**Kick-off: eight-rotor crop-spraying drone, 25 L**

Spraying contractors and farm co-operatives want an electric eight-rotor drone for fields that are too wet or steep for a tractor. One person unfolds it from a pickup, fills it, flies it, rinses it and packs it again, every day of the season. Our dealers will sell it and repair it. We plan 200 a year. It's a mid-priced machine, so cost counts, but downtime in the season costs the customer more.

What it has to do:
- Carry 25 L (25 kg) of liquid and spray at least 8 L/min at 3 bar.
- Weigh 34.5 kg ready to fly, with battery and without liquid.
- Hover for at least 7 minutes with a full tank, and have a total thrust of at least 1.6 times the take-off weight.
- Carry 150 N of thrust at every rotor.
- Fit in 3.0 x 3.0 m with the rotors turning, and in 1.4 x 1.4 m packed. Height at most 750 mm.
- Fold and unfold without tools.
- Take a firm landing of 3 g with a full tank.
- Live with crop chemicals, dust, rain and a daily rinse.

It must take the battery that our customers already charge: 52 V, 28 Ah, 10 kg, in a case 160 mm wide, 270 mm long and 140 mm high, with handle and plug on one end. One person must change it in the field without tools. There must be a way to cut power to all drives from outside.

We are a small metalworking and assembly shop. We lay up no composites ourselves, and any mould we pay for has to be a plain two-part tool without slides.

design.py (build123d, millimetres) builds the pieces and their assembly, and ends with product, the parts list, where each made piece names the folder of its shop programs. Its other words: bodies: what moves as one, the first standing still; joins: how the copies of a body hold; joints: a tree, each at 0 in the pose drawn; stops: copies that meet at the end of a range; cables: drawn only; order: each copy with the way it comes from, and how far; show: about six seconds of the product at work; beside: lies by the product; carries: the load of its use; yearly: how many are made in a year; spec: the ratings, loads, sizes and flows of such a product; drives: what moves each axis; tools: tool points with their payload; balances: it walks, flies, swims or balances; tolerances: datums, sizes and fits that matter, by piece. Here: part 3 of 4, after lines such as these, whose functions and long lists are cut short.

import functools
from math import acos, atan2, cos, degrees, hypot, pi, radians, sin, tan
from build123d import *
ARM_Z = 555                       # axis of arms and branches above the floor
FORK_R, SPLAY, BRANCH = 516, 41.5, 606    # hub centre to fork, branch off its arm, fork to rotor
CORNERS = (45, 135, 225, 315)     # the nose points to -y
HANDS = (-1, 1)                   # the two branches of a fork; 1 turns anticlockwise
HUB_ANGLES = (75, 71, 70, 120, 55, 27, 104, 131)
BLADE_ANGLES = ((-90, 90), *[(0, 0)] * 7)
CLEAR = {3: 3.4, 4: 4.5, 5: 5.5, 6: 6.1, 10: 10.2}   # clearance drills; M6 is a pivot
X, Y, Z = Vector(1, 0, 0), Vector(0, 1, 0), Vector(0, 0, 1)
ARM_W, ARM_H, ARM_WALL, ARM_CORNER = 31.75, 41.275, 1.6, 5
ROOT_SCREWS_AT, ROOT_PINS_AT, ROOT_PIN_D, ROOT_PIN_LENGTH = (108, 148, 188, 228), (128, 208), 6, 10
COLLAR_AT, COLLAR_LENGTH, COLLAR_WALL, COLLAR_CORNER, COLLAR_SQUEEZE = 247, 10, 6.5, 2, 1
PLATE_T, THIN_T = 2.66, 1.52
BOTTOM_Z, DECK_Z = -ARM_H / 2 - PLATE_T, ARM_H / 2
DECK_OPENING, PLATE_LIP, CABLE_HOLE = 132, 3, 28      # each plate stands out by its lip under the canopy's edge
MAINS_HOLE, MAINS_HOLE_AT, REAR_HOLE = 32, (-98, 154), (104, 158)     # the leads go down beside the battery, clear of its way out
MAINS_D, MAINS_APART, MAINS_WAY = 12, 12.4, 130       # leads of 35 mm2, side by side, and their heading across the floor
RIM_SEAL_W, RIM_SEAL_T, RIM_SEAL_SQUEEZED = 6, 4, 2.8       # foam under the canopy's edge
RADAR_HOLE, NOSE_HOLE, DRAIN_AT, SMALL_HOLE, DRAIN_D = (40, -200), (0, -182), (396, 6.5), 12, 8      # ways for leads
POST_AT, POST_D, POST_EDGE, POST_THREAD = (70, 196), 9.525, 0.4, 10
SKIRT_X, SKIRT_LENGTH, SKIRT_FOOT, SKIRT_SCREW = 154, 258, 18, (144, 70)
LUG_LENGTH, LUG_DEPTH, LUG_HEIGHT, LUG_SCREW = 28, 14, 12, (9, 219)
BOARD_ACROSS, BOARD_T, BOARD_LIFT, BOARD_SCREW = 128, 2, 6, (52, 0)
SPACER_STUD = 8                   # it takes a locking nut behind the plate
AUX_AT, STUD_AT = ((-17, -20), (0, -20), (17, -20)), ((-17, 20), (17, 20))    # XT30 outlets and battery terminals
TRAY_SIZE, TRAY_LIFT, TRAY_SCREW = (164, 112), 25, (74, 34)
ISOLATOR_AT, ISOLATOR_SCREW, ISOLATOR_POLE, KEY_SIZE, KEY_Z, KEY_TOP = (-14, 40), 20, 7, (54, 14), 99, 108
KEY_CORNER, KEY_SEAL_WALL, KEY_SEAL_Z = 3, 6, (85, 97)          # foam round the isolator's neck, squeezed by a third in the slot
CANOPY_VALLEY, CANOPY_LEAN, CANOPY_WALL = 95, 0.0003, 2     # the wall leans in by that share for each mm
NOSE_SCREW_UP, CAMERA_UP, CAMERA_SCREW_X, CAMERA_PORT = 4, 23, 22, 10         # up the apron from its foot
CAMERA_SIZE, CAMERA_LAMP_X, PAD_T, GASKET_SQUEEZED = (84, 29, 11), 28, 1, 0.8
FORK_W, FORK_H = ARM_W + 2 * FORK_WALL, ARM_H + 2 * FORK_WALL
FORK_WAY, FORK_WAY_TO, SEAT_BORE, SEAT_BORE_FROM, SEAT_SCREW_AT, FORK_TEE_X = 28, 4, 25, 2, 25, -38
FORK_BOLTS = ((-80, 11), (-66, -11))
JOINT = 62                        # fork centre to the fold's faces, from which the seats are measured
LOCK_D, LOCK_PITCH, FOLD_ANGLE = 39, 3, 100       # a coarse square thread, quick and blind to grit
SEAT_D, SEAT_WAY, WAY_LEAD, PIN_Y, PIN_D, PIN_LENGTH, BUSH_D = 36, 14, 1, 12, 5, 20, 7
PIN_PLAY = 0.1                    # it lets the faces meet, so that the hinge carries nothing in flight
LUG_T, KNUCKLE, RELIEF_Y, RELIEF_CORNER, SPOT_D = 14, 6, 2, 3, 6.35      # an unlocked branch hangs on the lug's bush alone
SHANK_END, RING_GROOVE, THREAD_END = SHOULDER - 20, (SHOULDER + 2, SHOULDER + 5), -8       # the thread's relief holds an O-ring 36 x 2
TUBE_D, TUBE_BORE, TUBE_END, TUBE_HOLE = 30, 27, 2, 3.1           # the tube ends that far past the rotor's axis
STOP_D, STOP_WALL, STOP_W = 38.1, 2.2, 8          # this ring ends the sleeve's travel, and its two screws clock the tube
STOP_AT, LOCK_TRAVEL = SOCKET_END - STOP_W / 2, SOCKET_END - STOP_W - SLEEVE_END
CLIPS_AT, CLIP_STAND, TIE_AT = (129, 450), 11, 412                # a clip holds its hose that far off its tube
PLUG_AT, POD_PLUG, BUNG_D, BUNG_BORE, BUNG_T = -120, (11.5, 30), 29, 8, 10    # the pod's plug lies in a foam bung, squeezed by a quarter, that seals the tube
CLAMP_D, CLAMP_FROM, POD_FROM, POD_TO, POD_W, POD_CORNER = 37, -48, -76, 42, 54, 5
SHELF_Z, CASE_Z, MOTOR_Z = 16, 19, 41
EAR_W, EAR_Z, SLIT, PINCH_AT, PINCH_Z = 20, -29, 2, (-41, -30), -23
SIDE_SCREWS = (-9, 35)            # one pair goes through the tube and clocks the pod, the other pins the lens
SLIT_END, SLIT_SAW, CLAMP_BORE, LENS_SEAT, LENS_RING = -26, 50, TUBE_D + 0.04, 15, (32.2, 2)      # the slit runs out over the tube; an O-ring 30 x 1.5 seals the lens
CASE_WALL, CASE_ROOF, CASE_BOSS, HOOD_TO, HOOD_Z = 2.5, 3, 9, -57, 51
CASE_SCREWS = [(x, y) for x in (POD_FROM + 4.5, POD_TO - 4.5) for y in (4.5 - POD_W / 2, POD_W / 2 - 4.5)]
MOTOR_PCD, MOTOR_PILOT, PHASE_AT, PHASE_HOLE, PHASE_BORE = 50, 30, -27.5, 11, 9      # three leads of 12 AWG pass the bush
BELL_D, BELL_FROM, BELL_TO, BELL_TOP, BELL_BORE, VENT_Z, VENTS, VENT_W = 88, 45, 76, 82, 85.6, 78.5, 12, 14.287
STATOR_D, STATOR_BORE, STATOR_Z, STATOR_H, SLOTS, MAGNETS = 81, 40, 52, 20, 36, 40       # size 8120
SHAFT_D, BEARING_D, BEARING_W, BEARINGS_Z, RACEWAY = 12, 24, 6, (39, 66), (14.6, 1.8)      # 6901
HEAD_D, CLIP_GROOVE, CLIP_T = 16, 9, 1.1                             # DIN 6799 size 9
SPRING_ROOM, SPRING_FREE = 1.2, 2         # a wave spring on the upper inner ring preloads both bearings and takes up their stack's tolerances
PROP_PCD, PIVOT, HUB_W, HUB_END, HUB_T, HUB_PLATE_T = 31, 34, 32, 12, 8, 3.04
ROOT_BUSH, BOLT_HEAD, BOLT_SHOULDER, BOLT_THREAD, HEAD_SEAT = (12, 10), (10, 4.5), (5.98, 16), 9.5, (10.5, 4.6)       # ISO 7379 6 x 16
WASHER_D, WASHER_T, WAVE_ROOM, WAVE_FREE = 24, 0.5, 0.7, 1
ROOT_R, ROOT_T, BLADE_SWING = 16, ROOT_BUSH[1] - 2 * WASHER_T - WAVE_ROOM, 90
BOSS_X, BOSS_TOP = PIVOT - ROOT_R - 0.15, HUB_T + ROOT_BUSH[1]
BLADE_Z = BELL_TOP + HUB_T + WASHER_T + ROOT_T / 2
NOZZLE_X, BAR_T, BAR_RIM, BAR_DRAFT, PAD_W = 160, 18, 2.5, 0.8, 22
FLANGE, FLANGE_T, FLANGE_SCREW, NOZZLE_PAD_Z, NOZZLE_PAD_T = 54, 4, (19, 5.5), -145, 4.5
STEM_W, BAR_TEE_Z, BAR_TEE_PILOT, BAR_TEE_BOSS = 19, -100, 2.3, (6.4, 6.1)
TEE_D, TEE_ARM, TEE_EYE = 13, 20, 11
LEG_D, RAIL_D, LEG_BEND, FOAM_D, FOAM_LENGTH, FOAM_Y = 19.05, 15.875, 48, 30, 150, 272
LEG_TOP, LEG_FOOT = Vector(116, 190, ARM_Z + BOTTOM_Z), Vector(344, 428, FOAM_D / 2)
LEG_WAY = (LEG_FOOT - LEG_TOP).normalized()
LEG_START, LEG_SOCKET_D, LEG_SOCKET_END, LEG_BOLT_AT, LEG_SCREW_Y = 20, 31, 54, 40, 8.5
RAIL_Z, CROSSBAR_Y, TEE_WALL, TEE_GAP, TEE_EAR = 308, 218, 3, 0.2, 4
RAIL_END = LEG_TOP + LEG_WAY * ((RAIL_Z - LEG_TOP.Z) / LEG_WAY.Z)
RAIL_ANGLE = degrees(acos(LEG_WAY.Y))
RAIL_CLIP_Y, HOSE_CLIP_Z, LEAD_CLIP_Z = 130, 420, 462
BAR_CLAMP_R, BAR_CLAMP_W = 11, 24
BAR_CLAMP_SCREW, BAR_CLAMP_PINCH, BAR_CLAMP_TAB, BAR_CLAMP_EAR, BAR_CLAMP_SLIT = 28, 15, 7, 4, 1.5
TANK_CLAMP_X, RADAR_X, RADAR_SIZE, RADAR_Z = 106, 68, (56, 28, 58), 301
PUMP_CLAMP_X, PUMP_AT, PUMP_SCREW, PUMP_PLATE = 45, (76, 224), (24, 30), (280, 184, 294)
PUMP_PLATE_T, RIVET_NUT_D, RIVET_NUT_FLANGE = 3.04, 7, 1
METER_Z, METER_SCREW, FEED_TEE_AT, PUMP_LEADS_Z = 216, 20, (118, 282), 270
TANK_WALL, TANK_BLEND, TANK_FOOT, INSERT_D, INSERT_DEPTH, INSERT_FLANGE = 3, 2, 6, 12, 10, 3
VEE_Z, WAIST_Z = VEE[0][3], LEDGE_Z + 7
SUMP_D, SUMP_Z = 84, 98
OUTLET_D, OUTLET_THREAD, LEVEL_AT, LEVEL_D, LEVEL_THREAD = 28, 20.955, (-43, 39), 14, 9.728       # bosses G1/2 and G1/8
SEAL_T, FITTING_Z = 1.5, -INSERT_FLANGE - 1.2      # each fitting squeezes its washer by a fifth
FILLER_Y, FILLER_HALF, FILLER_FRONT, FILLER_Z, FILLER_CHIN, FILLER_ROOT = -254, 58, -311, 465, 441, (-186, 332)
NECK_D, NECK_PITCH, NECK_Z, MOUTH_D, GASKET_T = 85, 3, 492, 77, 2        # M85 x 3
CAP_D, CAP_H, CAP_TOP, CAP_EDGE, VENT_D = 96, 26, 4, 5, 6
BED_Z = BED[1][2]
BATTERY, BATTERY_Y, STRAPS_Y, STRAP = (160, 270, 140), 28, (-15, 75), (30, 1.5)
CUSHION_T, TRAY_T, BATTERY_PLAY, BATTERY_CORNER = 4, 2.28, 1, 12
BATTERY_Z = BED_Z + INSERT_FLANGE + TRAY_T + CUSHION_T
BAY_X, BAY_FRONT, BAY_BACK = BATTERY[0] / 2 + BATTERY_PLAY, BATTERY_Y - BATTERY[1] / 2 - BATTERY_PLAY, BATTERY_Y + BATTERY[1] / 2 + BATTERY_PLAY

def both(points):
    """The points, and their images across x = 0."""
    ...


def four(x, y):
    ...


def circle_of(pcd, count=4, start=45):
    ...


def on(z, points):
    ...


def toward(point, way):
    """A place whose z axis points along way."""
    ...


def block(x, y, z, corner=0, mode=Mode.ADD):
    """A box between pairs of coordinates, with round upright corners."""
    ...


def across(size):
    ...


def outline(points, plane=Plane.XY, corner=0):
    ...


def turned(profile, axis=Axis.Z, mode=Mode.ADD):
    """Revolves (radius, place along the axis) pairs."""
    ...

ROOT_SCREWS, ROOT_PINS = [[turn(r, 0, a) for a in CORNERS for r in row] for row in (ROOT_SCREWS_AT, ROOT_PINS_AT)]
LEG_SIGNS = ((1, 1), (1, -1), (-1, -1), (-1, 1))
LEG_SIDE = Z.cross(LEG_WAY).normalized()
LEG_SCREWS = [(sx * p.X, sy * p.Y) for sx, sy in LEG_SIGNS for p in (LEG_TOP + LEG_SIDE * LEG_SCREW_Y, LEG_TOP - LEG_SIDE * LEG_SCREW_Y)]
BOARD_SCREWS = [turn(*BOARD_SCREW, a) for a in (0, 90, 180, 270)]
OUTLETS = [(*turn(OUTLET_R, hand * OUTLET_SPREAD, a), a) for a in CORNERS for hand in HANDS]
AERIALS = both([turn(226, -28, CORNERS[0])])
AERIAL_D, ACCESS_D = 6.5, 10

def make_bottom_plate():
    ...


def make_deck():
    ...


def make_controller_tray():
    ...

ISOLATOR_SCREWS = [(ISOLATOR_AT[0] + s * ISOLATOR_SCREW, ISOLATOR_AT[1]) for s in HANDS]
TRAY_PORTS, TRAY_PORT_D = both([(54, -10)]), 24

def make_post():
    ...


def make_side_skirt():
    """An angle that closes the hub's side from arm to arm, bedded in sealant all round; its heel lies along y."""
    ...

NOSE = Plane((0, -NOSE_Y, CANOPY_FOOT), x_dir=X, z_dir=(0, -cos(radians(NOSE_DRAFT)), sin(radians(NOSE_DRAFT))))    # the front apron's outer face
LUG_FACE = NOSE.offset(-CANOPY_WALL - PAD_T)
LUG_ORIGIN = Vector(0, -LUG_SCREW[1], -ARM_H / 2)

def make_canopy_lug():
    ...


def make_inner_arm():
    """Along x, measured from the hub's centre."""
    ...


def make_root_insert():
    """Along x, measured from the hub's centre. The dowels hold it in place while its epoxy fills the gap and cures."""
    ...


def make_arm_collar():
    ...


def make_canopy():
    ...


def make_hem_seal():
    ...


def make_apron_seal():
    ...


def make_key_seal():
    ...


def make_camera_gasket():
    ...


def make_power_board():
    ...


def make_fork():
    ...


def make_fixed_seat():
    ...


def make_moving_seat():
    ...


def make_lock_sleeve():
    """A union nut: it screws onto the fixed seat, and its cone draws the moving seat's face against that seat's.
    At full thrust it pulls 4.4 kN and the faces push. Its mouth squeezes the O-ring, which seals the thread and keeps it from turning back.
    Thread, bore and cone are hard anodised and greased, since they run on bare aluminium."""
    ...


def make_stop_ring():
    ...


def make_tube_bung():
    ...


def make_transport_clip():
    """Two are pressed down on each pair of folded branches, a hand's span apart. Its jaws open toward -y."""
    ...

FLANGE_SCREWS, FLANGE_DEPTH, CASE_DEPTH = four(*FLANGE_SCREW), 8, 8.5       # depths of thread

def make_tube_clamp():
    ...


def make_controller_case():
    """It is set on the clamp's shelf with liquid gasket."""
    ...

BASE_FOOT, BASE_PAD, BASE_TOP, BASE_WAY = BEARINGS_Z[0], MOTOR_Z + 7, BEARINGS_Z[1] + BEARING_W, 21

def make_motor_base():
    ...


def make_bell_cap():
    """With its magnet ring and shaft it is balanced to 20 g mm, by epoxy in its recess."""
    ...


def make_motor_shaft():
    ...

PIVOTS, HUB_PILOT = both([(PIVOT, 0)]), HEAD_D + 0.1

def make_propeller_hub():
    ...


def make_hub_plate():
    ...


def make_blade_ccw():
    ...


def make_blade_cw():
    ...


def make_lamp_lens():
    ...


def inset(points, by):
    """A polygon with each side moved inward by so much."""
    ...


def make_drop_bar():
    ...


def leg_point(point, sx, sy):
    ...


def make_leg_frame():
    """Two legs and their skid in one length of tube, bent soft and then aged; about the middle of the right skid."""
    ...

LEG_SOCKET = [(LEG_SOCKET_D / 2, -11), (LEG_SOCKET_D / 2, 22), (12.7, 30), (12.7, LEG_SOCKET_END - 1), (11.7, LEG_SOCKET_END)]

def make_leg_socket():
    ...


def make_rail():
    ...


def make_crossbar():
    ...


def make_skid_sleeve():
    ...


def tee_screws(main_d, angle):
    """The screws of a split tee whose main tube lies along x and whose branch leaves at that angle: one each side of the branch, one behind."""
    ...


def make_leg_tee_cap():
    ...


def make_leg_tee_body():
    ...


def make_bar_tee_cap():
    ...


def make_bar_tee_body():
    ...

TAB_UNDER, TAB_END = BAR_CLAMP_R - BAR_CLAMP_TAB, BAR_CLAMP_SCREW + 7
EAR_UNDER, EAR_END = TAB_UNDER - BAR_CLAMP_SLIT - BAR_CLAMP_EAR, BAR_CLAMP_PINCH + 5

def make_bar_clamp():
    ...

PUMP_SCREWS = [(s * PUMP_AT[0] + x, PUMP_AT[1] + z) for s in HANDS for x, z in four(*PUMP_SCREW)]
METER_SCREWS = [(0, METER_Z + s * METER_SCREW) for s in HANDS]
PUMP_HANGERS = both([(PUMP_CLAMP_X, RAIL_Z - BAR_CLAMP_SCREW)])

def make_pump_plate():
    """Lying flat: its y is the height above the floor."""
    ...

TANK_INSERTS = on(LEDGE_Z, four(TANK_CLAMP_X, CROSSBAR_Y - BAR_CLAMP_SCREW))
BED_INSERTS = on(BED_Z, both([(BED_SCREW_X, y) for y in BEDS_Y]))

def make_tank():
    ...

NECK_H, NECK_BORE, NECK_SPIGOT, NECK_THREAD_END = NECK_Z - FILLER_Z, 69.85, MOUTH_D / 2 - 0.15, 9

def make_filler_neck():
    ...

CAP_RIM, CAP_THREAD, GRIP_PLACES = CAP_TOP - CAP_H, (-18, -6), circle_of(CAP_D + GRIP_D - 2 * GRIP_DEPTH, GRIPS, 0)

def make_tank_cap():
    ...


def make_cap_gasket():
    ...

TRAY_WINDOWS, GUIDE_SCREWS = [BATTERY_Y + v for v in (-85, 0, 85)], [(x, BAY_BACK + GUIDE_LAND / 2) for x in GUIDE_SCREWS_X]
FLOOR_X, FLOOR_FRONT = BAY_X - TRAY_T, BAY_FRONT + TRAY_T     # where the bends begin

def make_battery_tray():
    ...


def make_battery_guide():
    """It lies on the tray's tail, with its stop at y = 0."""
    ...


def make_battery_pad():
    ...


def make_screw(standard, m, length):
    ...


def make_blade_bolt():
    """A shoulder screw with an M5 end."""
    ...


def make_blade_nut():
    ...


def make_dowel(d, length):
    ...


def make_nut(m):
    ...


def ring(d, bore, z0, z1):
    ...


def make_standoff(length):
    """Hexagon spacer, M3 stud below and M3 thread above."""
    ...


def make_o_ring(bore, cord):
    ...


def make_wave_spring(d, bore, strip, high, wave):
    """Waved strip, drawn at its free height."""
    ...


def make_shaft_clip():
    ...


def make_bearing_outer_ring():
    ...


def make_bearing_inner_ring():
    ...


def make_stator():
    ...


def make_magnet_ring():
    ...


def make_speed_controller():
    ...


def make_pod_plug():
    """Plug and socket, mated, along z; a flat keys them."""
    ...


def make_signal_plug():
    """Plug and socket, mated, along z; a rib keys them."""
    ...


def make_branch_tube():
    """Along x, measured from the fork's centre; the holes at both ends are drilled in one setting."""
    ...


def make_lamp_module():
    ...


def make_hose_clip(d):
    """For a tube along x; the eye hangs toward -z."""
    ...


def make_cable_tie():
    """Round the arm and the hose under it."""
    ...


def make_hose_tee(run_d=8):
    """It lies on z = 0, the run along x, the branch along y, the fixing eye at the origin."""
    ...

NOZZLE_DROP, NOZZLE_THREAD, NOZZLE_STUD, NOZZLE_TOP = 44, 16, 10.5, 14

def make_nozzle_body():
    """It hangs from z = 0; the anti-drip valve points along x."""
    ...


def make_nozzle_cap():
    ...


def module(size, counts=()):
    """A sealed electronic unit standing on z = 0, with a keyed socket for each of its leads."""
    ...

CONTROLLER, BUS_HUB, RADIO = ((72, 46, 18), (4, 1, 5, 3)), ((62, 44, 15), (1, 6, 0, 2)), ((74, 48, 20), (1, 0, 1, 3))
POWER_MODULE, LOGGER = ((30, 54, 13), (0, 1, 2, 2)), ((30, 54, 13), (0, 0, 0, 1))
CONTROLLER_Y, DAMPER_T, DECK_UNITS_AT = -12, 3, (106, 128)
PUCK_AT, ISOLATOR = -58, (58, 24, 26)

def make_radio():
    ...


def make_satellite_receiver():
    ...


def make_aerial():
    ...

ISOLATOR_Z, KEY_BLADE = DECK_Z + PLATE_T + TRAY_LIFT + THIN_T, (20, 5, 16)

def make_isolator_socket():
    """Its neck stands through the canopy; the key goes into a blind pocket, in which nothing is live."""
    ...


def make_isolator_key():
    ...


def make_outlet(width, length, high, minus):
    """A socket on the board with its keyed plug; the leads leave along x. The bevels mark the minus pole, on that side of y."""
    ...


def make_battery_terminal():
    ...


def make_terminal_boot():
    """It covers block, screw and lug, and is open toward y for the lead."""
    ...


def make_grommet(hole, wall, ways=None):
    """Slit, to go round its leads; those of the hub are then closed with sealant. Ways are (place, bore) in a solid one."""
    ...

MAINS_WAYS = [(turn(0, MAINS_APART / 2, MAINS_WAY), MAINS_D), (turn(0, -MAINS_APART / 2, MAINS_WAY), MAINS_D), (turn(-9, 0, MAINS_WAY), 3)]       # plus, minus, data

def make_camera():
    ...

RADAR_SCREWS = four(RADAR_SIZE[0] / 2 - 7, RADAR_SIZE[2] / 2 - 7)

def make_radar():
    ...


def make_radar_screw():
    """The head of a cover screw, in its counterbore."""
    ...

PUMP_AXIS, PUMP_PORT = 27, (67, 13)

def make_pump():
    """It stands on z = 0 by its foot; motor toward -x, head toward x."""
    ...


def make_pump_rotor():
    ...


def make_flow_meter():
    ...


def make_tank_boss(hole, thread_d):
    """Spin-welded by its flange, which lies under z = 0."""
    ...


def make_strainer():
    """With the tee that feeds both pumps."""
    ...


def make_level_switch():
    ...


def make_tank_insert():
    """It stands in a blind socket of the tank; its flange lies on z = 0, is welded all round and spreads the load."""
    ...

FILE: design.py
def make_rivet_nut():
    """Its flange lies on z = 0; the bulge that holds it behind the plate is left out"""
    with BuildPart() as nut:
        turned([(2.5, -8), (RIVET_NUT_D / 2, -8), (RIVET_NUT_D / 2, 0), (5, 0), (5, RIVET_NUT_FLANGE), (2.5, RIVET_NUT_FLANGE)])
    return nut.part


def make_vent():
    with BuildPart() as vent:
        turned([(1.8, -3), (VENT_D / 2 - 0.3, -3), (VENT_D / 2 + 0.35, 0), (VENT_D / 2, 0), (VENT_D / 2, CAP_TOP), (6, CAP_TOP), (6, CAP_TOP + 3), (4, CAP_TOP + 5), (1.8, CAP_TOP + 5)])
    return vent.part


PLUG_UP, PLUG_LENGTH, HANDLE_UP = 68, 38, 116


def make_battery_plug():
    """Keyed by two bevels; in the battery's coordinates."""
    with BuildPart() as plug:
        extrude(outline([(x, PLUG_UP + z) for x, z in ((-22, -12), (22, -12), (22, 8), (18, 12), (-18, 12), (-22, 8))], Plane.XZ.offset(-BATTERY[1] / 2)), PLUG_LENGTH, dir=Y)
    return plug.part


def make_battery():
    with BuildPart() as battery:
        block(across(BATTERY[0]), across(BATTERY[1]), (0, BATTERY[2]))
        fillet(battery.edges().filter_by(Axis.Y).group_by(Axis.Z)[-1], 8)
        for side in HANDS:       # its nose finds the trough and the rails
            extrude(outline([(side * (BATTERY[0] / 2 - x), y - BATTERY[1] / 2) for x, y in ((0, 0), (BATTERY_CORNER / 2, 0), (0, BATTERY_CORNER))]), BATTERY[2], mode=Mode.SUBTRACT)
        block(across(70), (BATTERY[1] / 2, BATTERY[1] / 2 + 8), (40, 96), 3)
        block(across(130), (BATTERY[1] / 2 - 12, BATTERY[1] / 2 + 40), (HANDLE_UP - 7, HANDLE_UP + 7), 12)
        block(across(106), (BATTERY[1] / 2, BATTERY[1] / 2 + 30), (HANDLE_UP - 7, HANDLE_UP + 7), 6, Mode.SUBTRACT)
        add(make_battery_plug(), mode=Mode.SUBTRACT)
    return battery.part


def make_strap():
    """It goes round the pack and under the tray's floor."""
    low, (wide, thick) = CUSHION_T + TRAY_T, STRAP
    side = [(FLOOR_X, -low), (FLOOR_X, -CUSHION_T), (BATTERY[0] / 2, 0), (BATTERY[0] / 2, BATTERY[2])]
    inside = [*side, *[(-x, z) for x, z in side[::-1]]]
    with BuildPart() as strap:
        for grow, mode in ((thick, Mode.ADD), (0, Mode.SUBTRACT)):
            with BuildSketch(Plane.XZ) as loop:
                Polygon(*inset(inside, -grow), align=None)
                fillet(loop.vertices().group_by(Axis.Y)[-1], 8 + grow)
            extrude(amount=wide / 2, both=True, mode=mode)
    return strap.part


# ================================================================ places
HUB = Pos(0, 0, ARM_Z)
ARMS = [HUB * Rot(0, 0, a) for a in CORNERS]
FORKS = [arm * Pos(FORK_R, 0, 0) for arm in ARMS]
SPINS = [hand for _ in CORNERS for hand in HANDS]
BRANCHES = [fork * Rot(0, 0, hand * SPLAY) for fork in FORKS for hand in HANDS]
FOLDS = [branch * Pos(JOINT, 0, 0) * Rot(0 if hand > 0 else 180, 0, 0) for branch, hand in zip(BRANCHES, SPINS)]
PODS = [branch * Pos(BRANCH, 0, 0) for branch in BRANCHES]
BELLS = [Pos(pod.position) * Rot(0, 0, a) for pod, a in zip(PODS, HUB_ANGLES)]
BLADES = [bell * Rot(0, 0, 180 * k) * Pos(PIVOT, 0, BLADE_Z) * Rot(0, 0, a) for bell, pair in zip(BELLS, BLADE_ANGLES) for k, a in enumerate(pair)]
BARS = [pod * Pos(0, 0, EAR_Z) for pod in PODS]
NOZZLES = [bar * Rot(0, 0, a) * Pos(NOZZLE_X, 0, NOZZLE_PAD_Z) for bar in BARS for a in (0, 180)]
LAMPS = [pod * Plane((POD_TO, 0, 0), x_dir=Y, z_dir=X).location for pod in PODS]
BAR_TEES = [bar * Plane((0, -BAR_T / 2, BAR_TEE_Z), x_dir=X, z_dir=-Y).location for bar in BARS]
FORK_TEES = [fork * Plane((FORK_TEE_X, 0, -FORK_H / 2), x_dir=-Y, z_dir=-Z).location for fork in FORKS]
ENDS = [HUB, HUB * Rot(0, 0, 180)]
CAMERA = HUB * NOSE.location * Pos(0, CAMERA_UP, GASKET_SQUEEZED)
BOARD = HUB * Pos(0, 0, -ARM_H / 2 + BOARD_LIFT)
DECK, TRAY = HUB * Pos(0, 0, DECK_Z + PLATE_T), HUB * Pos(0, 0, ISOLATOR_Z)
CONTROLLER_PLACE, BUS_HUB_PLACE, RADIO_PLACE = TRAY * Pos(0, CONTROLLER_Y, DAMPER_T), DECK * Pos(0, -DECK_UNITS_AT[1], 0), DECK * Pos(0, DECK_UNITS_AT[1], 0)
MODULE_PLACE, LOGGER_PLACE = DECK * Pos(DECK_UNITS_AT[0], 0, 0), DECK * Pos(-DECK_UNITS_AT[0], 0, 0)
RADAR = Pos(RADAR_X, -CROSSBAR_Y - BAR_CLAMP_R, RADAR_Z)
SPARE_CLIPS = [Pos(x, 900 + 44 * row, 0) for row in range(4) for x in (-230, -90)]
SIDES = [Rot(0, 0, 0), Rot(0, 0, 180)]
LEG_SOCKETS = [Plane(leg_point(LEG_TOP, *s), x_dir=leg_point(LEG_WAY.cross(LEG_SIDE), *s), z_dir=leg_point(LEG_WAY, *s)).location for s in LEG_SIGNS]
LEG_TEES = [Plane(leg_point(RAIL_END, sx, sy), x_dir=leg_point(-LEG_WAY, sx, sy), z_dir=leg_point(-LEG_WAY, sx, sy).cross(Y * -sy)).location for sx, sy in LEG_SIGNS]
CROSS_TEES = [Plane((sx * RAIL_END.X, sy * CROSSBAR_Y, RAIL_Z), x_dir=Y * sx, z_dir=Z).location for sx, sy in LEG_SIGNS]
TANK_CLAMPS = [side * Pos(s * TANK_CLAMP_X, -CROSSBAR_Y, RAIL_Z) for side in SIDES for s in HANDS]
HANGERS = [side * Plane((x, -CROSSBAR_Y, RAIL_Z), x_dir=-X, z_dir=-Y).location for side, x in ((SIDES[0], RADAR_X), (SIDES[1], PUMP_CLAMP_X), (SIDES[1], -PUMP_CLAMP_X))]
PLATE_FRONT = CROSSBAR_Y + BAR_CLAMP_R + RIVET_NUT_FLANGE
PUMP_FRONT = Plane((0, PLATE_FRONT, 0), x_dir=X, z_dir=-Y).location
PUMP_BACK = PUMP_FRONT * Pos(0, 0, -PUMP_PLATE_T) * Rot(0, 180, 0)
PUMPS = [PUMP_FRONT * Pos(s * PUMP_AT[0], PUMP_AT[1], 0) * Rot(0, 0, 90 - 90 * s) for s in HANDS]
FEED_TEES = [PUMP_BACK * Pos(-s * FEED_TEE_AT[0], FEED_TEE_AT[1], 0) * Rot(0, 0, 180) for s in HANDS]
CAP = Pos(0, FILLER_Y, NECK_Z + GASKET_T - 0.3)       # the gasket is squeezed
OVER = Rot(0, 180, 0)
SUMP, LEVEL, PACK = Pos(0, 0, SUMP_Z), Pos(*LEVEL_AT, VEE_Z), Pos(0, BATTERY_Y, BATTERY_Z)


def leg_clip(z, sx, sy, eye):
    """At that height on a leg, with x up the leg and the eye toward that side."""
    up = leg_point(-LEG_WAY, sx, sy)
    return Plane(leg_point(LEG_TOP, sx, sy) + up * ((z - LEG_TOP.Z) / up.Z), x_dir=up, z_dir=up * eye.dot(up) - eye).location


HOSE_CLIPS = {(sx, sy): leg_clip(HOSE_CLIP_Z, sx, sy, Y * -sy) for sx, sy in LEG_SIGNS}
LEAD_CLIPS = {(sx, sy): leg_clip(LEAD_CLIP_Z, sx, sy, X * -sx if sy > 0 else Y - X / 3) for sx, sy in LEG_SIGNS if sx > 0}
LEG_CLIP_SIGNS = [*HOSE_CLIPS, *LEAD_CLIPS]
RAIL_CLIPS = {(sx, sy): Plane((sx * RAIL_END.X, sy * RAIL_CLIP_Y, RAIL_Z), x_dir=-Y, z_dir=X * -sx).location for sx, sy in LEG_SIGNS}


def copies(piece, places, *within):
    """A copy at each place, or at each of several spots within each place."""
    return [place * spot * piece for place in places for spot in within or [Pos()]]


def spots(z, points, way=Z):
    return [toward(p, way) for p in on(z, points)]


def cap_screw(m, length):
    return make_screw("ISO4762", m, length)


def button_screw(m, length):
    return make_screw("ISO7380", m, length)


if __name__ == "__main__":
    deck_top, ear, lying = DECK_Z + PLATE_T, TEE_GAP + TEE_EAR, Rot(0, 90, 0)
    assembly = Compound(children=[
        HUB * Pos(0, 0, BOTTOM_Z) * make_bottom_plate(),  # Bottom plate-1
        HUB * Pos(0, 0, DECK_Z) * make_deck(),  # Deck-1
        *copies(make_inner_arm(), ARMS),  # Inner arm
        *copies(make_root_insert(), ARMS),  # Root insert
        *copies(make_arm_collar(), ARMS, Plane((COLLAR_AT, 0, 0), x_dir=Y, z_dir=X).location),  # Arm collar
        *copies(button_screw(5, 10), [HUB], *spots(BOTTOM_Z, ROOT_SCREWS, -Z), *spots(deck_top, ROOT_SCREWS)),  # Root bolt

        *copies(make_dowel(ROOT_PIN_D, ROOT_PIN_LENGTH), ARMS, *[toward((r, 0, s * deck_top), Z * -s) for s in HANDS for r in ROOT_PINS_AT]),  # Root dowel
        *copies(make_post(), [HUB], *spots(-ARM_H / 2, four(*POST_AT))),  # Post
        *copies(cap_screw(4, 10), [HUB], *spots(BOTTOM_Z, four(*POST_AT), -Z), *spots(deck_top, four(*POST_AT))),  # Post screw
        *copies(make_side_skirt(), ENDS, Pos(SKIRT_X, 0, -ARM_H / 2)),  # Side skirt
        *copies(button_screw(4, 12), [HUB], *spots(BOTTOM_Z, four(*SKIRT_SCREW), -Z)),  # Skirt screw
        *copies(make_nut(4), [HUB], *spots(THIN_T - ARM_H / 2, four(*SKIRT_SCREW))),  # Skirt nut
        *copies(make_canopy_lug(), ENDS, Pos(LUG_ORIGIN)),  # Canopy lug
        *copies(button_screw(4, 12), [HUB], *spots(BOTTOM_Z, four(*LUG_SCREW), -Z)),  # Lug screw
        PUMP_FRONT * Pos(0, PUMP_LEADS_Z, -PUMP_PLATE_T) * make_grommet(CABLE_HOLE, PUMP_PLATE_T),  # Grommet-1
        HUB * Pos(*MAINS_HOLE_AT, BOTTOM_Z) * make_grommet(MAINS_HOLE, PLATE_T, MAINS_WAYS),  # Battery grommet-1
        *copies(make_grommet(SMALL_HOLE, PLATE_T), [HUB], *spots(BOTTOM_Z, [RADAR_HOLE, REAR_HOLE]), *spots(DECK_Z, [NOSE_HOLE, *AERIALS])),  # Small grommet
        *copies(make_apron_seal(), ENDS, Pos(0, 0, -ARM_H / 2)),  # Apron seal
        *copies(make_hem_seal(), [DECK, DECK * Pos(0, 0, RIM_SEAL_T) * OVER]),  # Hem seal
        *copies(make_standoff(BOARD_LIFT), [HUB], *spots(-ARM_H / 2, BOARD_SCREWS)),  # Board spacer
        *copies(make_nut(3), [HUB], *spots(BOTTOM_Z, BOARD_SCREWS, -Z), *spots(DECK_Z, four(*TRAY_SCREW), -Z)),  # Spacer nut
        BOARD * make_power_board(),  # Power board-1
        *copies(cap_screw(3, 6), [BOARD], *spots(BOARD_T, BOARD_SCREWS)),  # Board screw
        *copies(make_outlet(15.6, 30, 8.2, minus=-1), [BOARD], *[Pos(x, y, BOARD_T) * Rot(0, 0, a) for x, y, a in OUTLETS]),  # Motor plug
        *copies(make_outlet(10.2, 20, 5.2, minus=1), [BOARD], *[Pos(x, y, BOARD_T) * Rot(0, 0, 90) for x, y in AUX_AT]),  # Supply plug
        *copies(make_battery_terminal(), [BOARD], *spots(BOARD_T, STUD_AT)),  # Battery terminal
        *copies(make_terminal_boot(), [BOARD], *spots(BOARD_T, STUD_AT)),  # Terminal boot
        *copies(make_standoff(TRAY_LIFT), [DECK], *spots(0, four(*TRAY_SCREW))),  # Tray spacer
        TRAY * Pos(0, 0, -THIN_T) * make_controller_tray(),  # Controller tray-1
        *copies(cap_screw(3, 6), [TRAY], *spots(0, four(*TRAY_SCREW)), *spots(-THIN_T, ISOLATOR_SCREWS, -Z)),  # Tray screw
        *copies(make_grommet(TRAY_PORT_D, THIN_T), [TRAY], *spots(-THIN_T, TRAY_PORTS)),  # Tray grommet
        TRAY * Pos(0, CONTROLLER_Y, 0) * module((*CONTROLLER[0][:2], DAMPER_T)),  # Controller damper-1
        CONTROLLER_PLACE * module(*CONTROLLER),  # Flight controller-1
        TRAY * Pos(*ISOLATOR_AT, 0) * make_isolator_socket(),  # Isolator socket-1
        HUB * Pos(*ISOLATOR_AT, KEY_Z) * make_isolator_key(),  # Isolator key-1
        HUB * Pos(*ISOLATOR_AT, KEY_SEAL_Z[0]) * make_key_seal(),  # Key seal-1
        BUS_HUB_PLACE * module(*BUS_HUB),  # Bus hub-1
        RADIO_PLACE * make_radio(),  # Radio-1
        MODULE_PLACE * module(*POWER_MODULE),  # Power module-1
        LOGGER_PLACE * module(*LOGGER),  # Data logger-1
        *copies(make_aerial(), [HUB], *spots(BOTTOM_Z, AERIALS)),  # Aerial
        *copies(ring(10, AERIAL_D - 0.2, 0, 2.4), [HUB], *spots(-ARM_H / 2, AERIALS)),  # Aerial nut
        FORKS[1] * Pos(PUCK_AT, 0, FORK_H / 2) * make_satellite_receiver(),  # Satellite receiver-1
        ARMS[1] * Pos(*DRAIN_AT, -ARM_H / 2) * make_grommet(DRAIN_D, ARM_WALL),  # Arm grommet-1
        HUB * make_canopy(),  # Canopy-1
        *copies(ring(9, 3.2, 0, PAD_T), ENDS, LUG_FACE.location * Pos(0, NOSE_SCREW_UP, 0)),  # Canopy washer
        *copies(button_screw(3, 12), ENDS, NOSE.location * Pos(0, NOSE_SCREW_UP, 0)),  # Canopy screw
        CAMERA * Pos(0, 0, -GASKET_SQUEEZED) * make_camera_gasket(),  # Camera gasket-1
        CAMERA * make_camera(),  # Camera-1
        CAMERA * ring(15, 0, CAMERA_SIZE[2] - 2, CAMERA_SIZE[2] - 0.6),  # Camera lens-1
        *copies(ring(15, 0, CAMERA_SIZE[2] - 2, CAMERA_SIZE[2]), [CAMERA], *spots(0, both([(CAMERA_LAMP_X, 0)]))),  # Camera lamp
        *copies(button_screw(3, 8), [CAMERA], *spots(-GASKET_SQUEEZED - CANOPY_WALL, both([(CAMERA_SCREW_X, 0)]), -Z)),  # Camera screw
        *copies(make_fork(), FORKS),  # Fork
        *copies(button_screw(4, 45), FORKS, *[toward((x, FORK_W / 2, z), Y) for x, z in FORK_BOLTS]),  # Fork bolt
        *copies(make_nut(4), FORKS, *[toward((x, -FORK_W / 2, z), -Y) for x, z in FORK_BOLTS]),  # Fork nut
        *copies(make_hose_tee(), FORK_TEES + FEED_TEES),  # Hose tee
        *copies(cap_screw(3, 20), FORK_TEES, Pos(0, 0, TEE_D)),  # Fork tee screw
        *copies(make_cable_tie(), ARMS, Pos(TIE_AT, 0, 0)),  # Cable tie
        *copies(make_fixed_seat(), FOLDS),  # Fixed seat
        *copies(button_screw(5, 16), BRANCHES, *[toward((SEAT_SCREW_AT, 0, s * FORK_H / 2), Z * s) for s in HANDS]),  # Seat screw
        *copies(ring(BUSH_D + 0.02, PIN_D + PIN_PLAY, *across(LUG_T)), FOLDS, Pos(0, PIN_Y, 0)),  # Fold bush
        *copies(make_moving_seat(), FOLDS),  # Moving seat
        *copies(ring(PIN_D, 0, 0, PIN_LENGTH), FOLDS, Pos(0, PIN_Y, -PIN_LENGTH / 2)),  # Fold pin
        *copies(make_lock_sleeve(), FOLDS),  # Lock sleeve
        *copies(make_o_ring(SEAT_D, 2), FOLDS, Pos(sum(RING_GROOVE) / 2, 0, 0) * lying),  # Sleeve ring
        *copies(make_branch_tube(), BRANCHES),  # Branch tube
        *copies(make_stop_ring(), FOLDS, Pos(STOP_AT, 0, 0) * lying),  # Stop ring
        *copies(button_screw(3, 6), FOLDS, *[toward((STOP_AT, s * STOP_D / 2, 0), Y * s) for s in HANDS]),  # Stop screw
        *copies(make_tube_bung(), PODS, Pos(PLUG_AT, 0, 0) * lying),  # Tube bung
        *copies(make_pod_plug(), PODS, Pos(PLUG_AT, 0, 0) * lying),  # Pod plug
        *copies(make_signal_plug(), PODS, Pos(PLUG_AT, 0, 0) * lying),  # Signal plug
        *copies(make_transport_clip(), SPARE_CLIPS),  # Transport clip
        *copies(make_hose_clip(TUBE_D), BRANCHES, *[Pos(x, 0, 0) for x in CLIPS_AT]),  # Hose clip
        *copies(make_tube_clamp(), PODS),  # Tube clamp
        *copies(cap_screw(4, 20), PODS, *[toward((x, -EAR_W / 2, PINCH_Z), -Y) for x in PINCH_AT]),  # Pinch screw
        *copies(button_screw(3, 6), PODS, *[toward((SIDE_SCREWS[0], s * CLAMP_D / 2, 0), Y * s) for s in HANDS]),  # Side screw
        *copies(button_screw(3, 6), PODS, *[toward((SIDE_SCREWS[1], s * CLAMP_D / 2, 0), Y * s) for s in HANDS]),  # Lens screw
        *copies(make_speed_controller(), PODS),  # Speed controller
        *copies(make_controller_case(), PODS),  # Controller case
        *copies(cap_screw(3, 10), PODS, *spots(SHELF_Z, CASE_SCREWS, -Z)),  # Case screw
        *copies(make_motor_base(), PODS),  # Motor base
        *copies(cap_screw(4, 10), PODS, *spots(MOTOR_Z - CASE_ROOF, circle_of(MOTOR_PCD), -Z)),  # Motor screw
        *copies(ring(PHASE_HOLE, PHASE_BORE, MOTOR_Z - CASE_ROOF, BASE_PAD), PODS, Pos(PHASE_AT, 0, 0)),  # Lead bush
        *copies(make_stator(), PODS, Pos(0, 0, STATOR_Z)),  # Stator
        *copies(make_bearing_outer_ring(), PODS, *[Pos(0, 0, z) for z in BEARINGS_Z]),  # Bearing outer ring
        *copies(make_bearing_inner_ring(), BELLS, *[Pos(0, 0, z) for z in BEARINGS_Z]),  # Bearing inner ring
        *copies(make_wave_spring(15.6, SHAFT_D + 0.3, 0.25, SPRING_FREE, 10), BELLS, Pos(0, 0, BASE_TOP)),  # Bearing spring
        *copies(make_motor_shaft(), BELLS),  # Motor shaft
        *copies(make_shaft_clip(), BELLS, Pos(0, 0, BASE_FOOT - CLIP_T)),  # Shaft clip
        *copies(make_bell_cap(), BELLS),  # Bell cap
        *copies(make_magnet_ring(), BELLS),  # Magnet ring
        *copies(make_propeller_hub(), BELLS, Pos(0, 0, BELL_TOP)),  # Propeller hub
        *copies(make_hub_plate(), BELLS, Pos(0, 0, BELL_TOP + BOSS_TOP)),  # Hub plate
        *copies(button_screw(4, 30), BELLS, *spots(BELL_TOP + BOSS_TOP + HUB_PLATE_T, circle_of(PROP_PCD))),  # Hub screw
        *copies(make_blade_bolt(), BELLS, *[Pos(p) * OVER for p in on(BELL_TOP + HEAD_SEAT[1], PIVOTS)]),  # Blade bolt
        *copies(ring(ROOT_BUSH[0], CLEAR[6], 0, ROOT_BUSH[1]), BELLS, *spots(BELL_TOP + HUB_T, PIVOTS)),  # Blade bush
        *copies(ring(WASHER_D, ROOT_BUSH[0] + 0.2, 0, WASHER_T), BELLS, *spots(BELL_TOP + HUB_T, PIVOTS), *spots(BLADE_Z + ROOT_T / 2, PIVOTS)),  # Blade washer
        *copies(make_wave_spring(WASHER_D - 4, ROOT_BUSH[0] + 0.5, 0.3, WAVE_FREE, 12), BELLS, *spots(BLADE_Z + ROOT_T / 2 + WASHER_T, PIVOTS)),  # Blade spring
        *copies(make_blade_nut(), BELLS, *spots(BELL_TOP + BOSS_TOP + HUB_PLATE_T, PIVOTS)),  # Blade nut
        *copies(make_blade_cw(), [p for k, p in enumerate(BLADES) if SPINS[k // 2] < 0]),  # Blade CW
        *copies(make_blade_ccw(), [p for k, p in enumerate(BLADES) if SPINS[k // 2] > 0]),  # Blade CCW
        *copies(make_lamp_lens(), LAMPS),  # Lamp lens
        *copies(make_o_ring(TUBE_D, 1.5), LAMPS, Pos(0, 0, -LENS_RING[1] / 2)),  # Lens ring
        *copies(make_lamp_module(), LAMPS),  # Lamp module
        *copies(make_drop_bar(), BARS),  # Drop bar
        *copies(button_screw(4, 10), BARS, *spots(-FLANGE_T, FLANGE_SCREWS, -Z)),  # Bar screw
        *copies(make_hose_tee(6), BAR_TEES),  # Reducing tee
        *copies(make_screw("TAPPING", 2.9, 22), BAR_TEES, Pos(0, 0, TEE_D)),  # Bar tee screw
        *copies(make_nozzle_body(), NOZZLES),  # Nozzle body
        *copies(make_nut(10), NOZZLES, Pos(0, 0, NOZZLE_PAD_T)),  # Nozzle nut
        *copies(make_nozzle_cap(), NOZZLES, Pos(0, 0, -NOZZLE_DROP)),  # Nozzle cap
        *copies(make_leg_frame(), SIDES, Pos(LEG_FOOT.X, 0, LEG_FOOT.Z)),  # Leg frame
        *copies(make_skid_sleeve(), SIDES, *[toward((LEG_FOOT.X, s * FOAM_Y, LEG_FOOT.Z), Y) for s in HANDS]),  # Skid sleeve
        *copies(make_leg_socket(), LEG_SOCKETS),  # Leg socket
        *copies(button_screw(4, 35), LEG_SOCKETS, toward((0, LEG_SOCKET[2][0], LEG_BOLT_AT), Y)),  # Leg bolt
        *copies(make_nut(4), LEG_SOCKETS, toward((0, -LEG_SOCKET[2][0], LEG_BOLT_AT), -Y)),  # Leg nut
        *copies(cap_screw(5, 12), [HUB], *spots(-ARM_H / 2, LEG_SCREWS)),  # Leg screw
        *copies(make_rail(), SIDES, Pos(RAIL_END.X, 0, RAIL_Z)),  # Rail
        *copies(make_crossbar(), SIDES, Pos(0, -CROSSBAR_Y, RAIL_Z)),  # Crossbar
        *copies(make_hose_clip(RAIL_D), RAIL_CLIPS.values()),  # Rail clip
        *copies(make_hose_clip(LEG_D), [*HOSE_CLIPS.values(), *LEAD_CLIPS.values()]),  # Leg clip
        *copies(make_leg_tee_cap(), LEG_TEES),  # Leg tee cap
        *copies(make_leg_tee_body(), LEG_TEES, OVER),  # Leg tee body
        *copies(make_bar_tee_cap(), CROSS_TEES),  # Bar tee cap
        *copies(make_bar_tee_body(), CROSS_TEES, OVER),  # Bar tee body
        *copies(make_screw("TAPPING", 4.2, 16), LEG_TEES, *spots(ear, tee_screws(LEG_D, RAIL_ANGLE))),  # Tee screw
        *copies(make_screw("TAPPING", 4.2, 16), CROSS_TEES, *spots(ear, tee_screws(RAIL_D, 90))),  # Tee screw
        *copies(make_bar_clamp(), TANK_CLAMPS + HANGERS),  # Bar clamp
        *copies(cap_screw(5, 16), TANK_CLAMPS + HANGERS, toward((0, BAR_CLAMP_SCREW, TAB_UNDER), -Z)),  # Mount screw
        *copies(cap_screw(4, 12), TANK_CLAMPS + HANGERS, toward((0, BAR_CLAMP_PINCH, EAR_UNDER), -Z)),  # Clamp screw
        RADAR * make_radar(),  # Radar-1
        *copies(make_radar_screw(), [RADAR], *[toward((x, 1.5 - RADAR_SIZE[1], z), -Y) for x, z in RADAR_SCREWS]),  # Radar screw
        PUMP_FRONT * Pos(0, 0, -PUMP_PLATE_T) * make_pump_plate(),  # Pump plate-1
        *copies(make_rivet_nut(), [PUMP_FRONT], *spots(0, PUMP_HANGERS)),  # Rivet nut
        *copies(make_pump(), PUMPS),  # Pump
        *copies(make_pump_rotor(), PUMPS, Pos(0, 0, PUMP_AXIS)),  # Pump rotor
        *copies(button_screw(4, 10), [PUMP_BACK], *spots(0, PUMP_SCREWS)),  # Pump screw
        PUMP_BACK * Pos(0, METER_Z, 0) * make_flow_meter(),  # Flow meter-1
        *copies(cap_screw(3, 8), [PUMP_BACK], *spots(4, METER_SCREWS)),  # Meter screw
        *copies(cap_screw(3, 16), FEED_TEES, Pos(0, 0, TEE_D)),  # Feed tee screw
        make_tank(),  # Tank-1
        Pos(0, FILLER_Y, FILLER_Z) * make_filler_neck(),  # Filler neck-1
        *copies(make_tank_insert(), [toward(p, -Z) for p in TANK_INSERTS] + [Pos(p) for p in BED_INSERTS]),  # Tank insert
        SUMP * make_tank_boss(OUTLET_D, OUTLET_THREAD),  # Outlet boss-1
        SUMP * ring(29, 21.2, FITTING_Z, FITTING_Z + SEAL_T),  # Outlet seal-1
        SUMP * make_strainer(),  # Strainer-1
        LEVEL * make_tank_boss(LEVEL_D, LEVEL_THREAD),  # Level boss-1
        LEVEL * ring(15, 10, FITTING_Z, FITTING_Z + SEAL_T),  # Level seal-1
        LEVEL * make_level_switch(),  # Level switch-1
        CAP * make_tank_cap(),  # Tank cap-1
        CAP * Pos(0, 0, -GASKET_T / 2) * make_cap_gasket(),  # Cap gasket-1
        CAP * make_vent(),  # Vent-1
        Pos(0, 0, BED_Z + INSERT_FLANGE) * make_battery_tray(),  # Battery tray-1
        *copies(button_screw(5, 12), [Pos(p) for p in BED_INSERTS], Pos(0, 0, INSERT_FLANGE + TRAY_T)),  # Battery tray screw
        Pos(0, BAY_BACK, BED_Z + INSERT_FLANGE + TRAY_T) * make_battery_guide(),  # Battery guide-1
        *copies(make_screw("TAPPING", 4.2, 9.5), spots(BED_Z + INSERT_FLANGE, GUIDE_SCREWS, -Z)),  # Guide screw
        PACK * Pos(0, 0, -CUSHION_T) * make_battery_pad(),  # Battery pad-1
        PACK * make_battery(),  # Battery-1
        PACK * make_battery_plug(),  # Battery plug-1
        *copies(make_strap(), [Pos(0, y, BATTERY_Z) for y in STRAPS_Y]),  # Strap
    ])


# ================================================================ the product
BLACK, ALLOY, NYLON, RUBBER = "black anodised", "aluminium 6061-T6", "PA6-GF30", "rubber EPDM"
MADE = {
    "Bottom plate": ("aluminium 7075-T6", "black paint"), "Deck": ("aluminium 7075-T6", "black paint"), "Controller tray": (ALLOY, BLACK),
    "Inner arm": (ALLOY, BLACK), "Root insert": (ALLOY, "aluminium"), "Arm collar": (RUBBER, "black rubber"), "Post": (ALLOY, BLACK),
    "Side skirt": ("aluminium 5052-H32", BLACK), "Canopy lug": (ALLOY, BLACK), "Power board": ("FR4", "green plastic"),
    "Canopy": ("ASA", "#f5420f plastic"), "Camera gasket": (RUBBER, "black rubber"),
    "Fork": (ALLOY, BLACK), "Fixed seat": ("aluminium 7075-T6", BLACK), "Moving seat": ("aluminium 7075-T6", BLACK), "Lock sleeve": (ALLOY, BLACK),
    "Tube clamp": (ALLOY, BLACK), "Controller case": (ALLOY, BLACK), "Motor base": (ALLOY, BLACK), "Bell cap": (ALLOY, BLACK),
    "Motor shaft": ("stainless steel 303", "stainless steel"), "Propeller hub": (ALLOY, BLACK), "Hub plate": ("aluminium 7075-T6", BLACK),
    **dict.fromkeys(("Blade CW", "Blade CCW"), ("PBT-GF30", "#6c7078 plastic")),
    "Lamp lens": ("PC", "#eeeeea plastic"), "Drop bar": (NYLON, "black plastic"),
    "Leg frame": (ALLOY, BLACK), "Skid sleeve": ("foam", "dark grey rubber"), "Leg socket": (ALLOY, BLACK), "Rail": (ALLOY, BLACK), "Crossbar": (ALLOY, BLACK),
    **dict.fromkeys(("Leg tee cap", "Leg tee body", "Bar tee cap", "Bar tee body"), (NYLON, "black plastic")), "Bar clamp": (ALLOY, BLACK),
    "Pump plate": (ALLOY, BLACK), "Tank": ("HDPE", "#e4e4ee plastic"), "Filler neck": ("HDPE", "#e4e4ee plastic"), "Tank cap": ("PP", "#1467e6 plastic"), "Cap gasket": (RUBBER, "black rubber"),
    "Battery tray": ("aluminium 5052-H32", BLACK), "Battery pad": ("foam", "black rubber"), "Stop ring": (ALLOY, BLACK), "Battery guide": ("PA12", "black plastic"),
    **dict.fromkeys(("Key seal", "Hem seal", "Apron seal", "Tube bung"), ("foam", "black rubber")), "Transport clip": ("acetal (POM)", "black plastic"),
}
# Every screw that goes into tapped metal is set with threadlocker; the nuts of this list have a nylon insert.
STANDARD = {
    "Root bolt": "ISO7380 M5x10", "Root dowel": "ISO2338 6x10", "Post screw": "ISO4762 M4x10", "Skirt screw": "ISO7380 M4x12", "Lug screw": "ISO7380 M4x12", "Board screw": "ISO4762 M3x6",
    "Tray screw": "ISO4762 M3x6", "Canopy screw": "ISO7380 M3x12", "Camera screw": "ISO7380 M3x8", "Fork bolt": "ISO7380 M4x45", "Fork tee screw": "ISO4762 M3x20",
    "Seat screw": "ISO7380 M5x16", "Sleeve ring": "ORING 36x2", "Lens ring": "ORING 30x1.5", "Pinch screw": "ISO4762 M4x20", "Spacer nut": "ISO10511 M3",
    "Case screw": "ISO4762 M3x10", "Motor screw": "ISO4762 M4x10", "Bearing outer ring": "BEARING 6901", "Bearing inner ring": "BEARING 6901", "Shaft clip": "DIN6799 9",
    "Hub screw": "ISO7380 M4x30", **dict.fromkeys(("Stop screw", "Side screw", "Lens screw"), "ISO7380 M3x6"), "Bar screw": "ISO7380 M4x10",
    "Bar tee screw": "TAPPING 2.9x22", "Leg bolt": "ISO7380 M4x35", "Leg screw": "ISO4762 M5x12", "Tee screw": "TAPPING 4.2x16", "Mount screw": "ISO4762 M5x16", "Clamp screw": "ISO4762 M4x12",
    "Pump screw": "ISO7380 M4x10", "Meter screw": "ISO4762 M3x8", "Feed tee screw": "ISO4762 M3x16",
    "Battery tray screw": "ISO7380 M5x12", "Guide screw": "TAPPING 4.2x9.5", **dict.fromkeys(("Skirt nut", "Fork nut", "Leg nut"), "ISO10511 M4"),
}


def thread(male, d, pitch, start, end):
    return {"male": male, "d": d, "pitch": pitch, "from": list(start), "to": list(end)}


def unit(name, finish, material, grams, *threads, **more):
    return {"bought": name, "finish": finish, "material": material, "grams": grams, **({"threads": list(threads)} if threads else {}), **more}


def spacer(length):
    return unit(f"hexagon spacer M3 x {length}, male and female", "brass", "brass C360", round(0.2 * length, 1), thread(True, 3, 0.5, (0, 0, 0), (0, 0, -SPACER_STUD)), thread(False, 3, 0.5, (0, 0, length), (0, 0, length - 5.5)))


MOTOR = "brushless outrunner motor kit 8120, 100 rpm/V, 52 V, 32 A steady and 3200 W at peak, stator and magnet ring"
PUMP = "brushless motor with diaphragm pump head, 5 L/min 3.5 bar, 52 V 60 W, IP67, with its controller"
CAMERA_NAME, ISOLATOR_NAME = "sealed FPV camera with two LED lamps, 12 V 6 W", "anti-spark isolating switch with pull-out key, IP67 with the key out, 60 V 300 A, 500 A for 30 s"
AERIAL_NAME, NOZZLE_NAME = "whip aerial 2.4 GHz with SMA bulkhead and nut", "nozzle body with diaphragm anti-drip valve, push-in inlet 6 mm, and its bulkhead nut"
PACK_NAME = "lithium pack in a hard case with handle, 14 cells, 52 V 28 Ah 20 C, with protection, fuse, thermistor, CAN gauge and keyed plug with data pins"

TERMINAL_NAME, RADAR_NAME = "board terminal M8, 49 pins, 500 A, with screw, cable lug for 35 mm2 and insulating boot", "obstacle radar 24 GHz, 12 V 3 W, IP67"
UNITS = {
    **{name: unit(f"rubber grommet for a hole of {hole} mm", "black rubber", RUBBER, grams)
       for name, hole, grams in (("Grommet", CABLE_HOLE, 1.5), ("Tray grommet", TRAY_PORT_D, 1), ("Small grommet", SMALL_HOLE, 0.6), ("Arm grommet", DRAIN_D, 0.3))},
    "Battery grommet": unit(f"split rubber cable entry for a hole of {MAINS_HOLE} mm, for two leads of {MAINS_D} mm and one of 3 mm", "black rubber", RUBBER, 4),
    "Board spacer": spacer(BOARD_LIFT), "Tray spacer": spacer(TRAY_LIFT),
    "Motor plug": unit("XT60PW socket with its keyed plug, 60 A", "yellow plastic", "PA6", 8),
    "Supply plug": unit("XT30PW socket with its keyed plug, 15 A", "yellow plastic", "PA6", 3),
    "Battery terminal": unit(TERMINAL_NAME, "brass", "brass C360", 42), "Terminal boot": unit(TERMINAL_NAME, "black rubber", "silicone", 2),
    "Pod plug": unit("MT60 three-pole socket with its keyed plug, 60 A", "yellow plastic", "PA6", 7),
    "Signal plug": unit("JST RCY two-pole socket with its keyed plug, 3 A", "red plastic", "PA6", 0.6),
    "Controller damper": unit("self-adhesive damping foam pad 72 x 46 x 3", "black rubber", "foam", 2),
    "Flight controller": unit("sprayer flight controller with inertial unit and barometer, 5 V 5 W", "dark grey paint", "aluminium 6061-T6", 90),
    "Isolator socket": unit(ISOLATOR_NAME, "yellow plastic", "PA6", 80, *[thread(False, 3, 0.5, (x, 0, 0), (x, 0, 8)) for x in (-ISOLATOR_SCREW, ISOLATOR_SCREW)]),
    "Isolator key": unit(ISOLATOR_NAME, "yellow plastic", "PA6", 10),
    "Bus hub": unit("CAN bus hub, 12 V 1 W", "black plastic", "ABS", 45),
    "Radio": unit("control and video radio with fan and camera input, 12 V 8 W", "black plastic", "ABS", 85),
    "Power module": unit("power module with fuse, 60 V in, 12 V 5 A and 5 V 3 A out", "black plastic", "ABS", 45),
    "Data logger": unit("flight data logger, 5 V 1 W", "black plastic", "ABS", 25),
    "Aerial": unit(AERIAL_NAME, "black plastic", "ABS", 8, thread(True, AERIAL_D - 0.2, 0.7, (0, 0, 0), (0, 0, PLATE_T + 3))),
    "Aerial nut": unit(AERIAL_NAME, "brass", "brass C360", 1, thread(False, AERIAL_D - 0.2, 0.7, (0, 0, 0), (0, 0, 2.4))),
    "Satellite receiver": unit("satellite receiver with compass, self-adhesive foot, 5 V 1 W", "white plastic", "ABS", 45),
    "Canopy washer": unit("rubber washer 3.2 x 9 x 1", "black rubber", RUBBER, 0.1),
    "Camera": unit(CAMERA_NAME, "black plastic", "ABS", 40, *[thread(False, 3, 0.5, (x, 0, 0), (x, 0, 6.5)) for x in (-CAMERA_SCREW_X, CAMERA_SCREW_X)]),
    "Camera lens": unit(CAMERA_NAME, "#14141c plastic", "glass", 1), "Camera lamp": unit(CAMERA_NAME, "white plastic", "PC", 1),
    "Hose tee": unit("push-in tee 8 mm with fixing eye", "black plastic", "acetal (POM)", 9),
    "Reducing tee": unit("push-in reducing tee 6-8-6 mm with fixing eye", "black plastic", "acetal (POM)", 9),
    "Cable tie": unit("cable tie 4.8 x 200", "white plastic", "PA6", 1.2),
    "Fold bush": unit(f"solid phosphor bronze bush 5 x 7 x {LUG_T}, greased, sized to 5.1 in its seat", "bronze", "phosphor bronze", 2.2),
    "Fold pin": unit("hardened and ground dowel pin ISO 8734 5 x 20, stainless C1", "stainless steel", "stainless steel 420", 3.1),
    "Blade bush": unit("stainless spacer 6.1 x 12 x 10", "stainless steel", "stainless steel 304", 6.6),
    "Blade bolt": unit("shoulder screw ISO 7379 6 x 16, thread M5, stainless", "stainless steel", "stainless steel 304", 7.5,
                       thread(True, 5, 0.8, (0, 0, -BOLT_SHOULDER[1]), (0, 0, -BOLT_SHOULDER[1] - BOLT_THREAD))),
    "Blade nut": unit("flanged locking nut DIN 6926 M5, stainless", "stainless steel", "stainless steel 304", 2, thread(False, 5, 0.8, (0, 0, 0), (0, 0, 6.2))),
    "Blade washer": unit("acetal shim washer 12.2 x 24 x 0.5", "white plastic", "acetal (POM)", 0.2),
    "Blade spring": unit("wave spring washer 12.5 x 20 x 0.3, 1 high, 80 N at 0.7", "stainless steel", "stainless spring steel 301", 0.45, flexible=True),
    "Bearing spring": unit("wave spring washer for bearing preload 12.3 x 15.6 x 0.25, extra hard, 2 high, 40 N at 1.2", "stainless steel", "stainless spring steel 301", 0.15, flexible=True),
    "Branch tube": unit("carbon fibre tube, roll-wrapped 30 x 27, ground outside to h9, cut to 529 and cross drilled", "#26262a plastic", "carbon fibre", 110),
    **{name: unit(f"stand-off hose clip for {d:.0f} mm tube and 8 mm hose", "black plastic", "PA6", grams) for name, d, grams in (("Hose clip", TUBE_D, 2), ("Leg clip", LEG_D, 1.3), ("Rail clip", RAIL_D, 1.2))},
    "Speed controller": unit("potted speed controller, 14 cells, 80 A, IP67, with opto-coupled input, potted-in leads and lamp output", "black plastic", "aluminium 6061-T6", 75),
    "Stator": unit(MOTOR, "copper", "electrical steel M270-35A", 370), "Magnet ring": unit(MOTOR, "black paint", "mild steel S235", 150),
    "Lead bush": unit("silicone bush 9 x 11 x 10", "black rubber", "silicone", 0.4),
    "Lamp module": unit("LED navigation lamp module, 5 V 1 W", "white plastic", "aluminium 6061-T6", 5),
    "Nozzle body": unit(NOZZLE_NAME, "black plastic", "acetal (POM)", 18,
                        thread(True, 10, 1, (0, 0, 0), (0, 0, NOZZLE_STUD)), thread(True, NOZZLE_THREAD, 1.5, (0, 0, 8 - NOZZLE_DROP), (0, 0, -NOZZLE_DROP))),
    "Nozzle nut": unit(NOZZLE_NAME, "black plastic", "acetal (POM)", 0.6, thread(False, 10, 1, (0, 0, 0), (0, 0, 5))),
    "Nozzle cap": unit("nozzle cap with ceramic flat-fan tip 110-015", "#f0281e plastic", "acetal (POM)", 7, thread(False, NOZZLE_THREAD, 1.5, (0, 0, 0), (0, 0, 7.5))),
    "Radar screw": unit(RADAR_NAME, "stainless steel", "stainless steel 304", 0.1),
    "Radar": unit(RADAR_NAME, "#2a2a30 plastic", "PC", 95, thread(False, 5, 0.8, *[(0, y, RAIL_Z - BAR_CLAMP_SCREW - RADAR_Z) for y in (0, -11)])),
    "Pump": unit(PUMP, "black plastic", "PA6", 300, *[thread(False, 4, 0.7, (x, y, 0), (x, y, 8)) for x, y in four(*PUMP_SCREW)]),
    "Pump rotor": unit(PUMP, "steel", "stainless steel 304", 88),
    "Flow meter": unit("two-channel turbine flow meter, 12 V 0.5 W", "black plastic", "PA6", 60),
    "Rivet nut": unit("flanged rivet nut M5, knurled, for a 7 mm hole", "stainless steel", "stainless steel 304", 1.6, thread(False, 5, 0.8, (0, 0, RIVET_NUT_FLANGE), (0, 0, -8))),
    "Tank insert": unit("blind spin-weld boss with brass thread M5", "white plastic", "HDPE", 5, thread(False, 5, 0.8, (0, 0, INSERT_FLANGE), (0, 0, -8))),
    "Outlet boss": unit("spin-weld boss G1/2", "white plastic", "HDPE", 4, thread(False, OUTLET_THREAD, 1.814, (0, 0, -INSERT_FLANGE), (0, 0, 7))),
    "Level boss": unit("spin-weld boss G1/8", "white plastic", "HDPE", 1.5, thread(False, LEVEL_THREAD, 0.907, (0, 0, -INSERT_FLANGE), (0, 0, 7))),
    "Outlet seal": unit("flat rubber washer G1/2, 1.5 thick", "black rubber", "rubber FKM", 0.8), "Level seal": unit("flat rubber washer G1/8, 1.5 thick", "black rubber", "rubber FKM", 0.3),
    "Strainer": unit("screw-in strainer G1/2, 50 mesh, with swivel tee, two push-in ports 12 mm", "black plastic", "PP", 16, thread(True, OUTLET_THREAD, 1.814, (0, 0, FITTING_Z), (0, 0, 7))),
    "Level switch": unit("screw-in liquid level sensor G1/8, 5 V 0.1 W", "white plastic", "PP", 6, thread(True, LEVEL_THREAD, 0.907, (0, 0, FITTING_Z), (0, 0, 7))),
    "Vent": unit("snap-in breather valve, 6 mm", "white plastic", "PP", 1),
    "Battery": unit(PACK_NAME, "dark grey plastic", "ABS", 9960), "Battery plug": unit(PACK_NAME, "black plastic", "PA6", 40),
    "Strap": unit("hook-and-loop battery strap 30 x 800", "black fabric", "fabric", 25),
}
PIECES = {name: {"folder": name.lower().replace(" ", "_"), "material": material, "finish": finish} for name, (material, finish) in MADE.items()}
PIECES |= {name: {"bought": size, **({"finish": "stainless steel"} if size.startswith(("ISO", "TAP", "DIN")) else {})} for name, size in STANDARD.items()} | UNITS
PIECES["Filler neck"]["threads"] = [thread(True, NECK_D, NECK_PITCH, (0, 0, NECK_THREAD_END), (0, 0, NECK_H - 1.8))]
PIECES["Tank cap"]["threads"] = [thread(False, NECK_D, NECK_PITCH, *[(0, 0, z) for z in CAP_THREAD])]

ROTORS, UP, DOWN = range(8), [0, 0, 1], [0, 0, -1]


def of(name, k=0, each=1):
    """The copies of a piece that belong to unit k, which has so many."""
    return [f"{name}-{k * each + n + 1}" for n in range(each)]


def one(name, k=0):
    return f"{name}-{k + 1}"


def at(place, x=0, y=0, z=0):
    return [round(v, 3) for v in (place * Pos(x, y, z)).position]


def way(place, x=0, y=0, z=0):
    return [round(v, 6) for v in ((place * Pos(x, y, z)).position - place.position).normalized()]


def blades(k):
    return of("Blade CCW" if SPINS[k] > 0 else "Blade CW", k // 2, 2)


def gather(k, counts):
    return [copy for name, each in counts.items() for copy in of(name, k, each)]


ON_BRANCH = {"Moving seat": 1, "Fold pin": 1, "Branch tube": 1, "Stop ring": 1, "Stop screw": 2, "Tube bung": 1, "Pod plug": 1, "Signal plug": 1, "Hose clip": 2, "Tube clamp": 1, "Pinch screw": 2, "Side screw": 2, "Lens screw": 2, "Speed controller": 1, "Controller case": 1,
             "Case screw": 4, "Motor base": 1, "Motor screw": 4, "Lead bush": 1, "Stator": 1, "Bearing outer ring": 2, "Lamp lens": 1, "Lens ring": 1, "Lamp module": 1, "Drop bar": 1, "Bar screw": 4,
             "Reducing tee": 1, "Bar tee screw": 1, "Nozzle body": 2, "Nozzle nut": 2, "Nozzle cap": 2}
ON_ROTOR = {"Bearing inner ring": 2, "Bearing spring": 1, "Motor shaft": 1, "Shaft clip": 1, "Bell cap": 1, "Magnet ring": 1, "Propeller hub": 1, "Hub plate": 1, "Hub screw": 4, "Blade bolt": 2,
            "Blade bush": 2, "Blade washer": 4, "Blade spring": 2, "Blade nut": 2}
LOCK_TURNS = 360 * LOCK_TRAVEL / LOCK_PITCH
BODIES, JOINTS, STOPS, DRIVES = {"frame": ["Bottom plate-1"]}, [], [], []
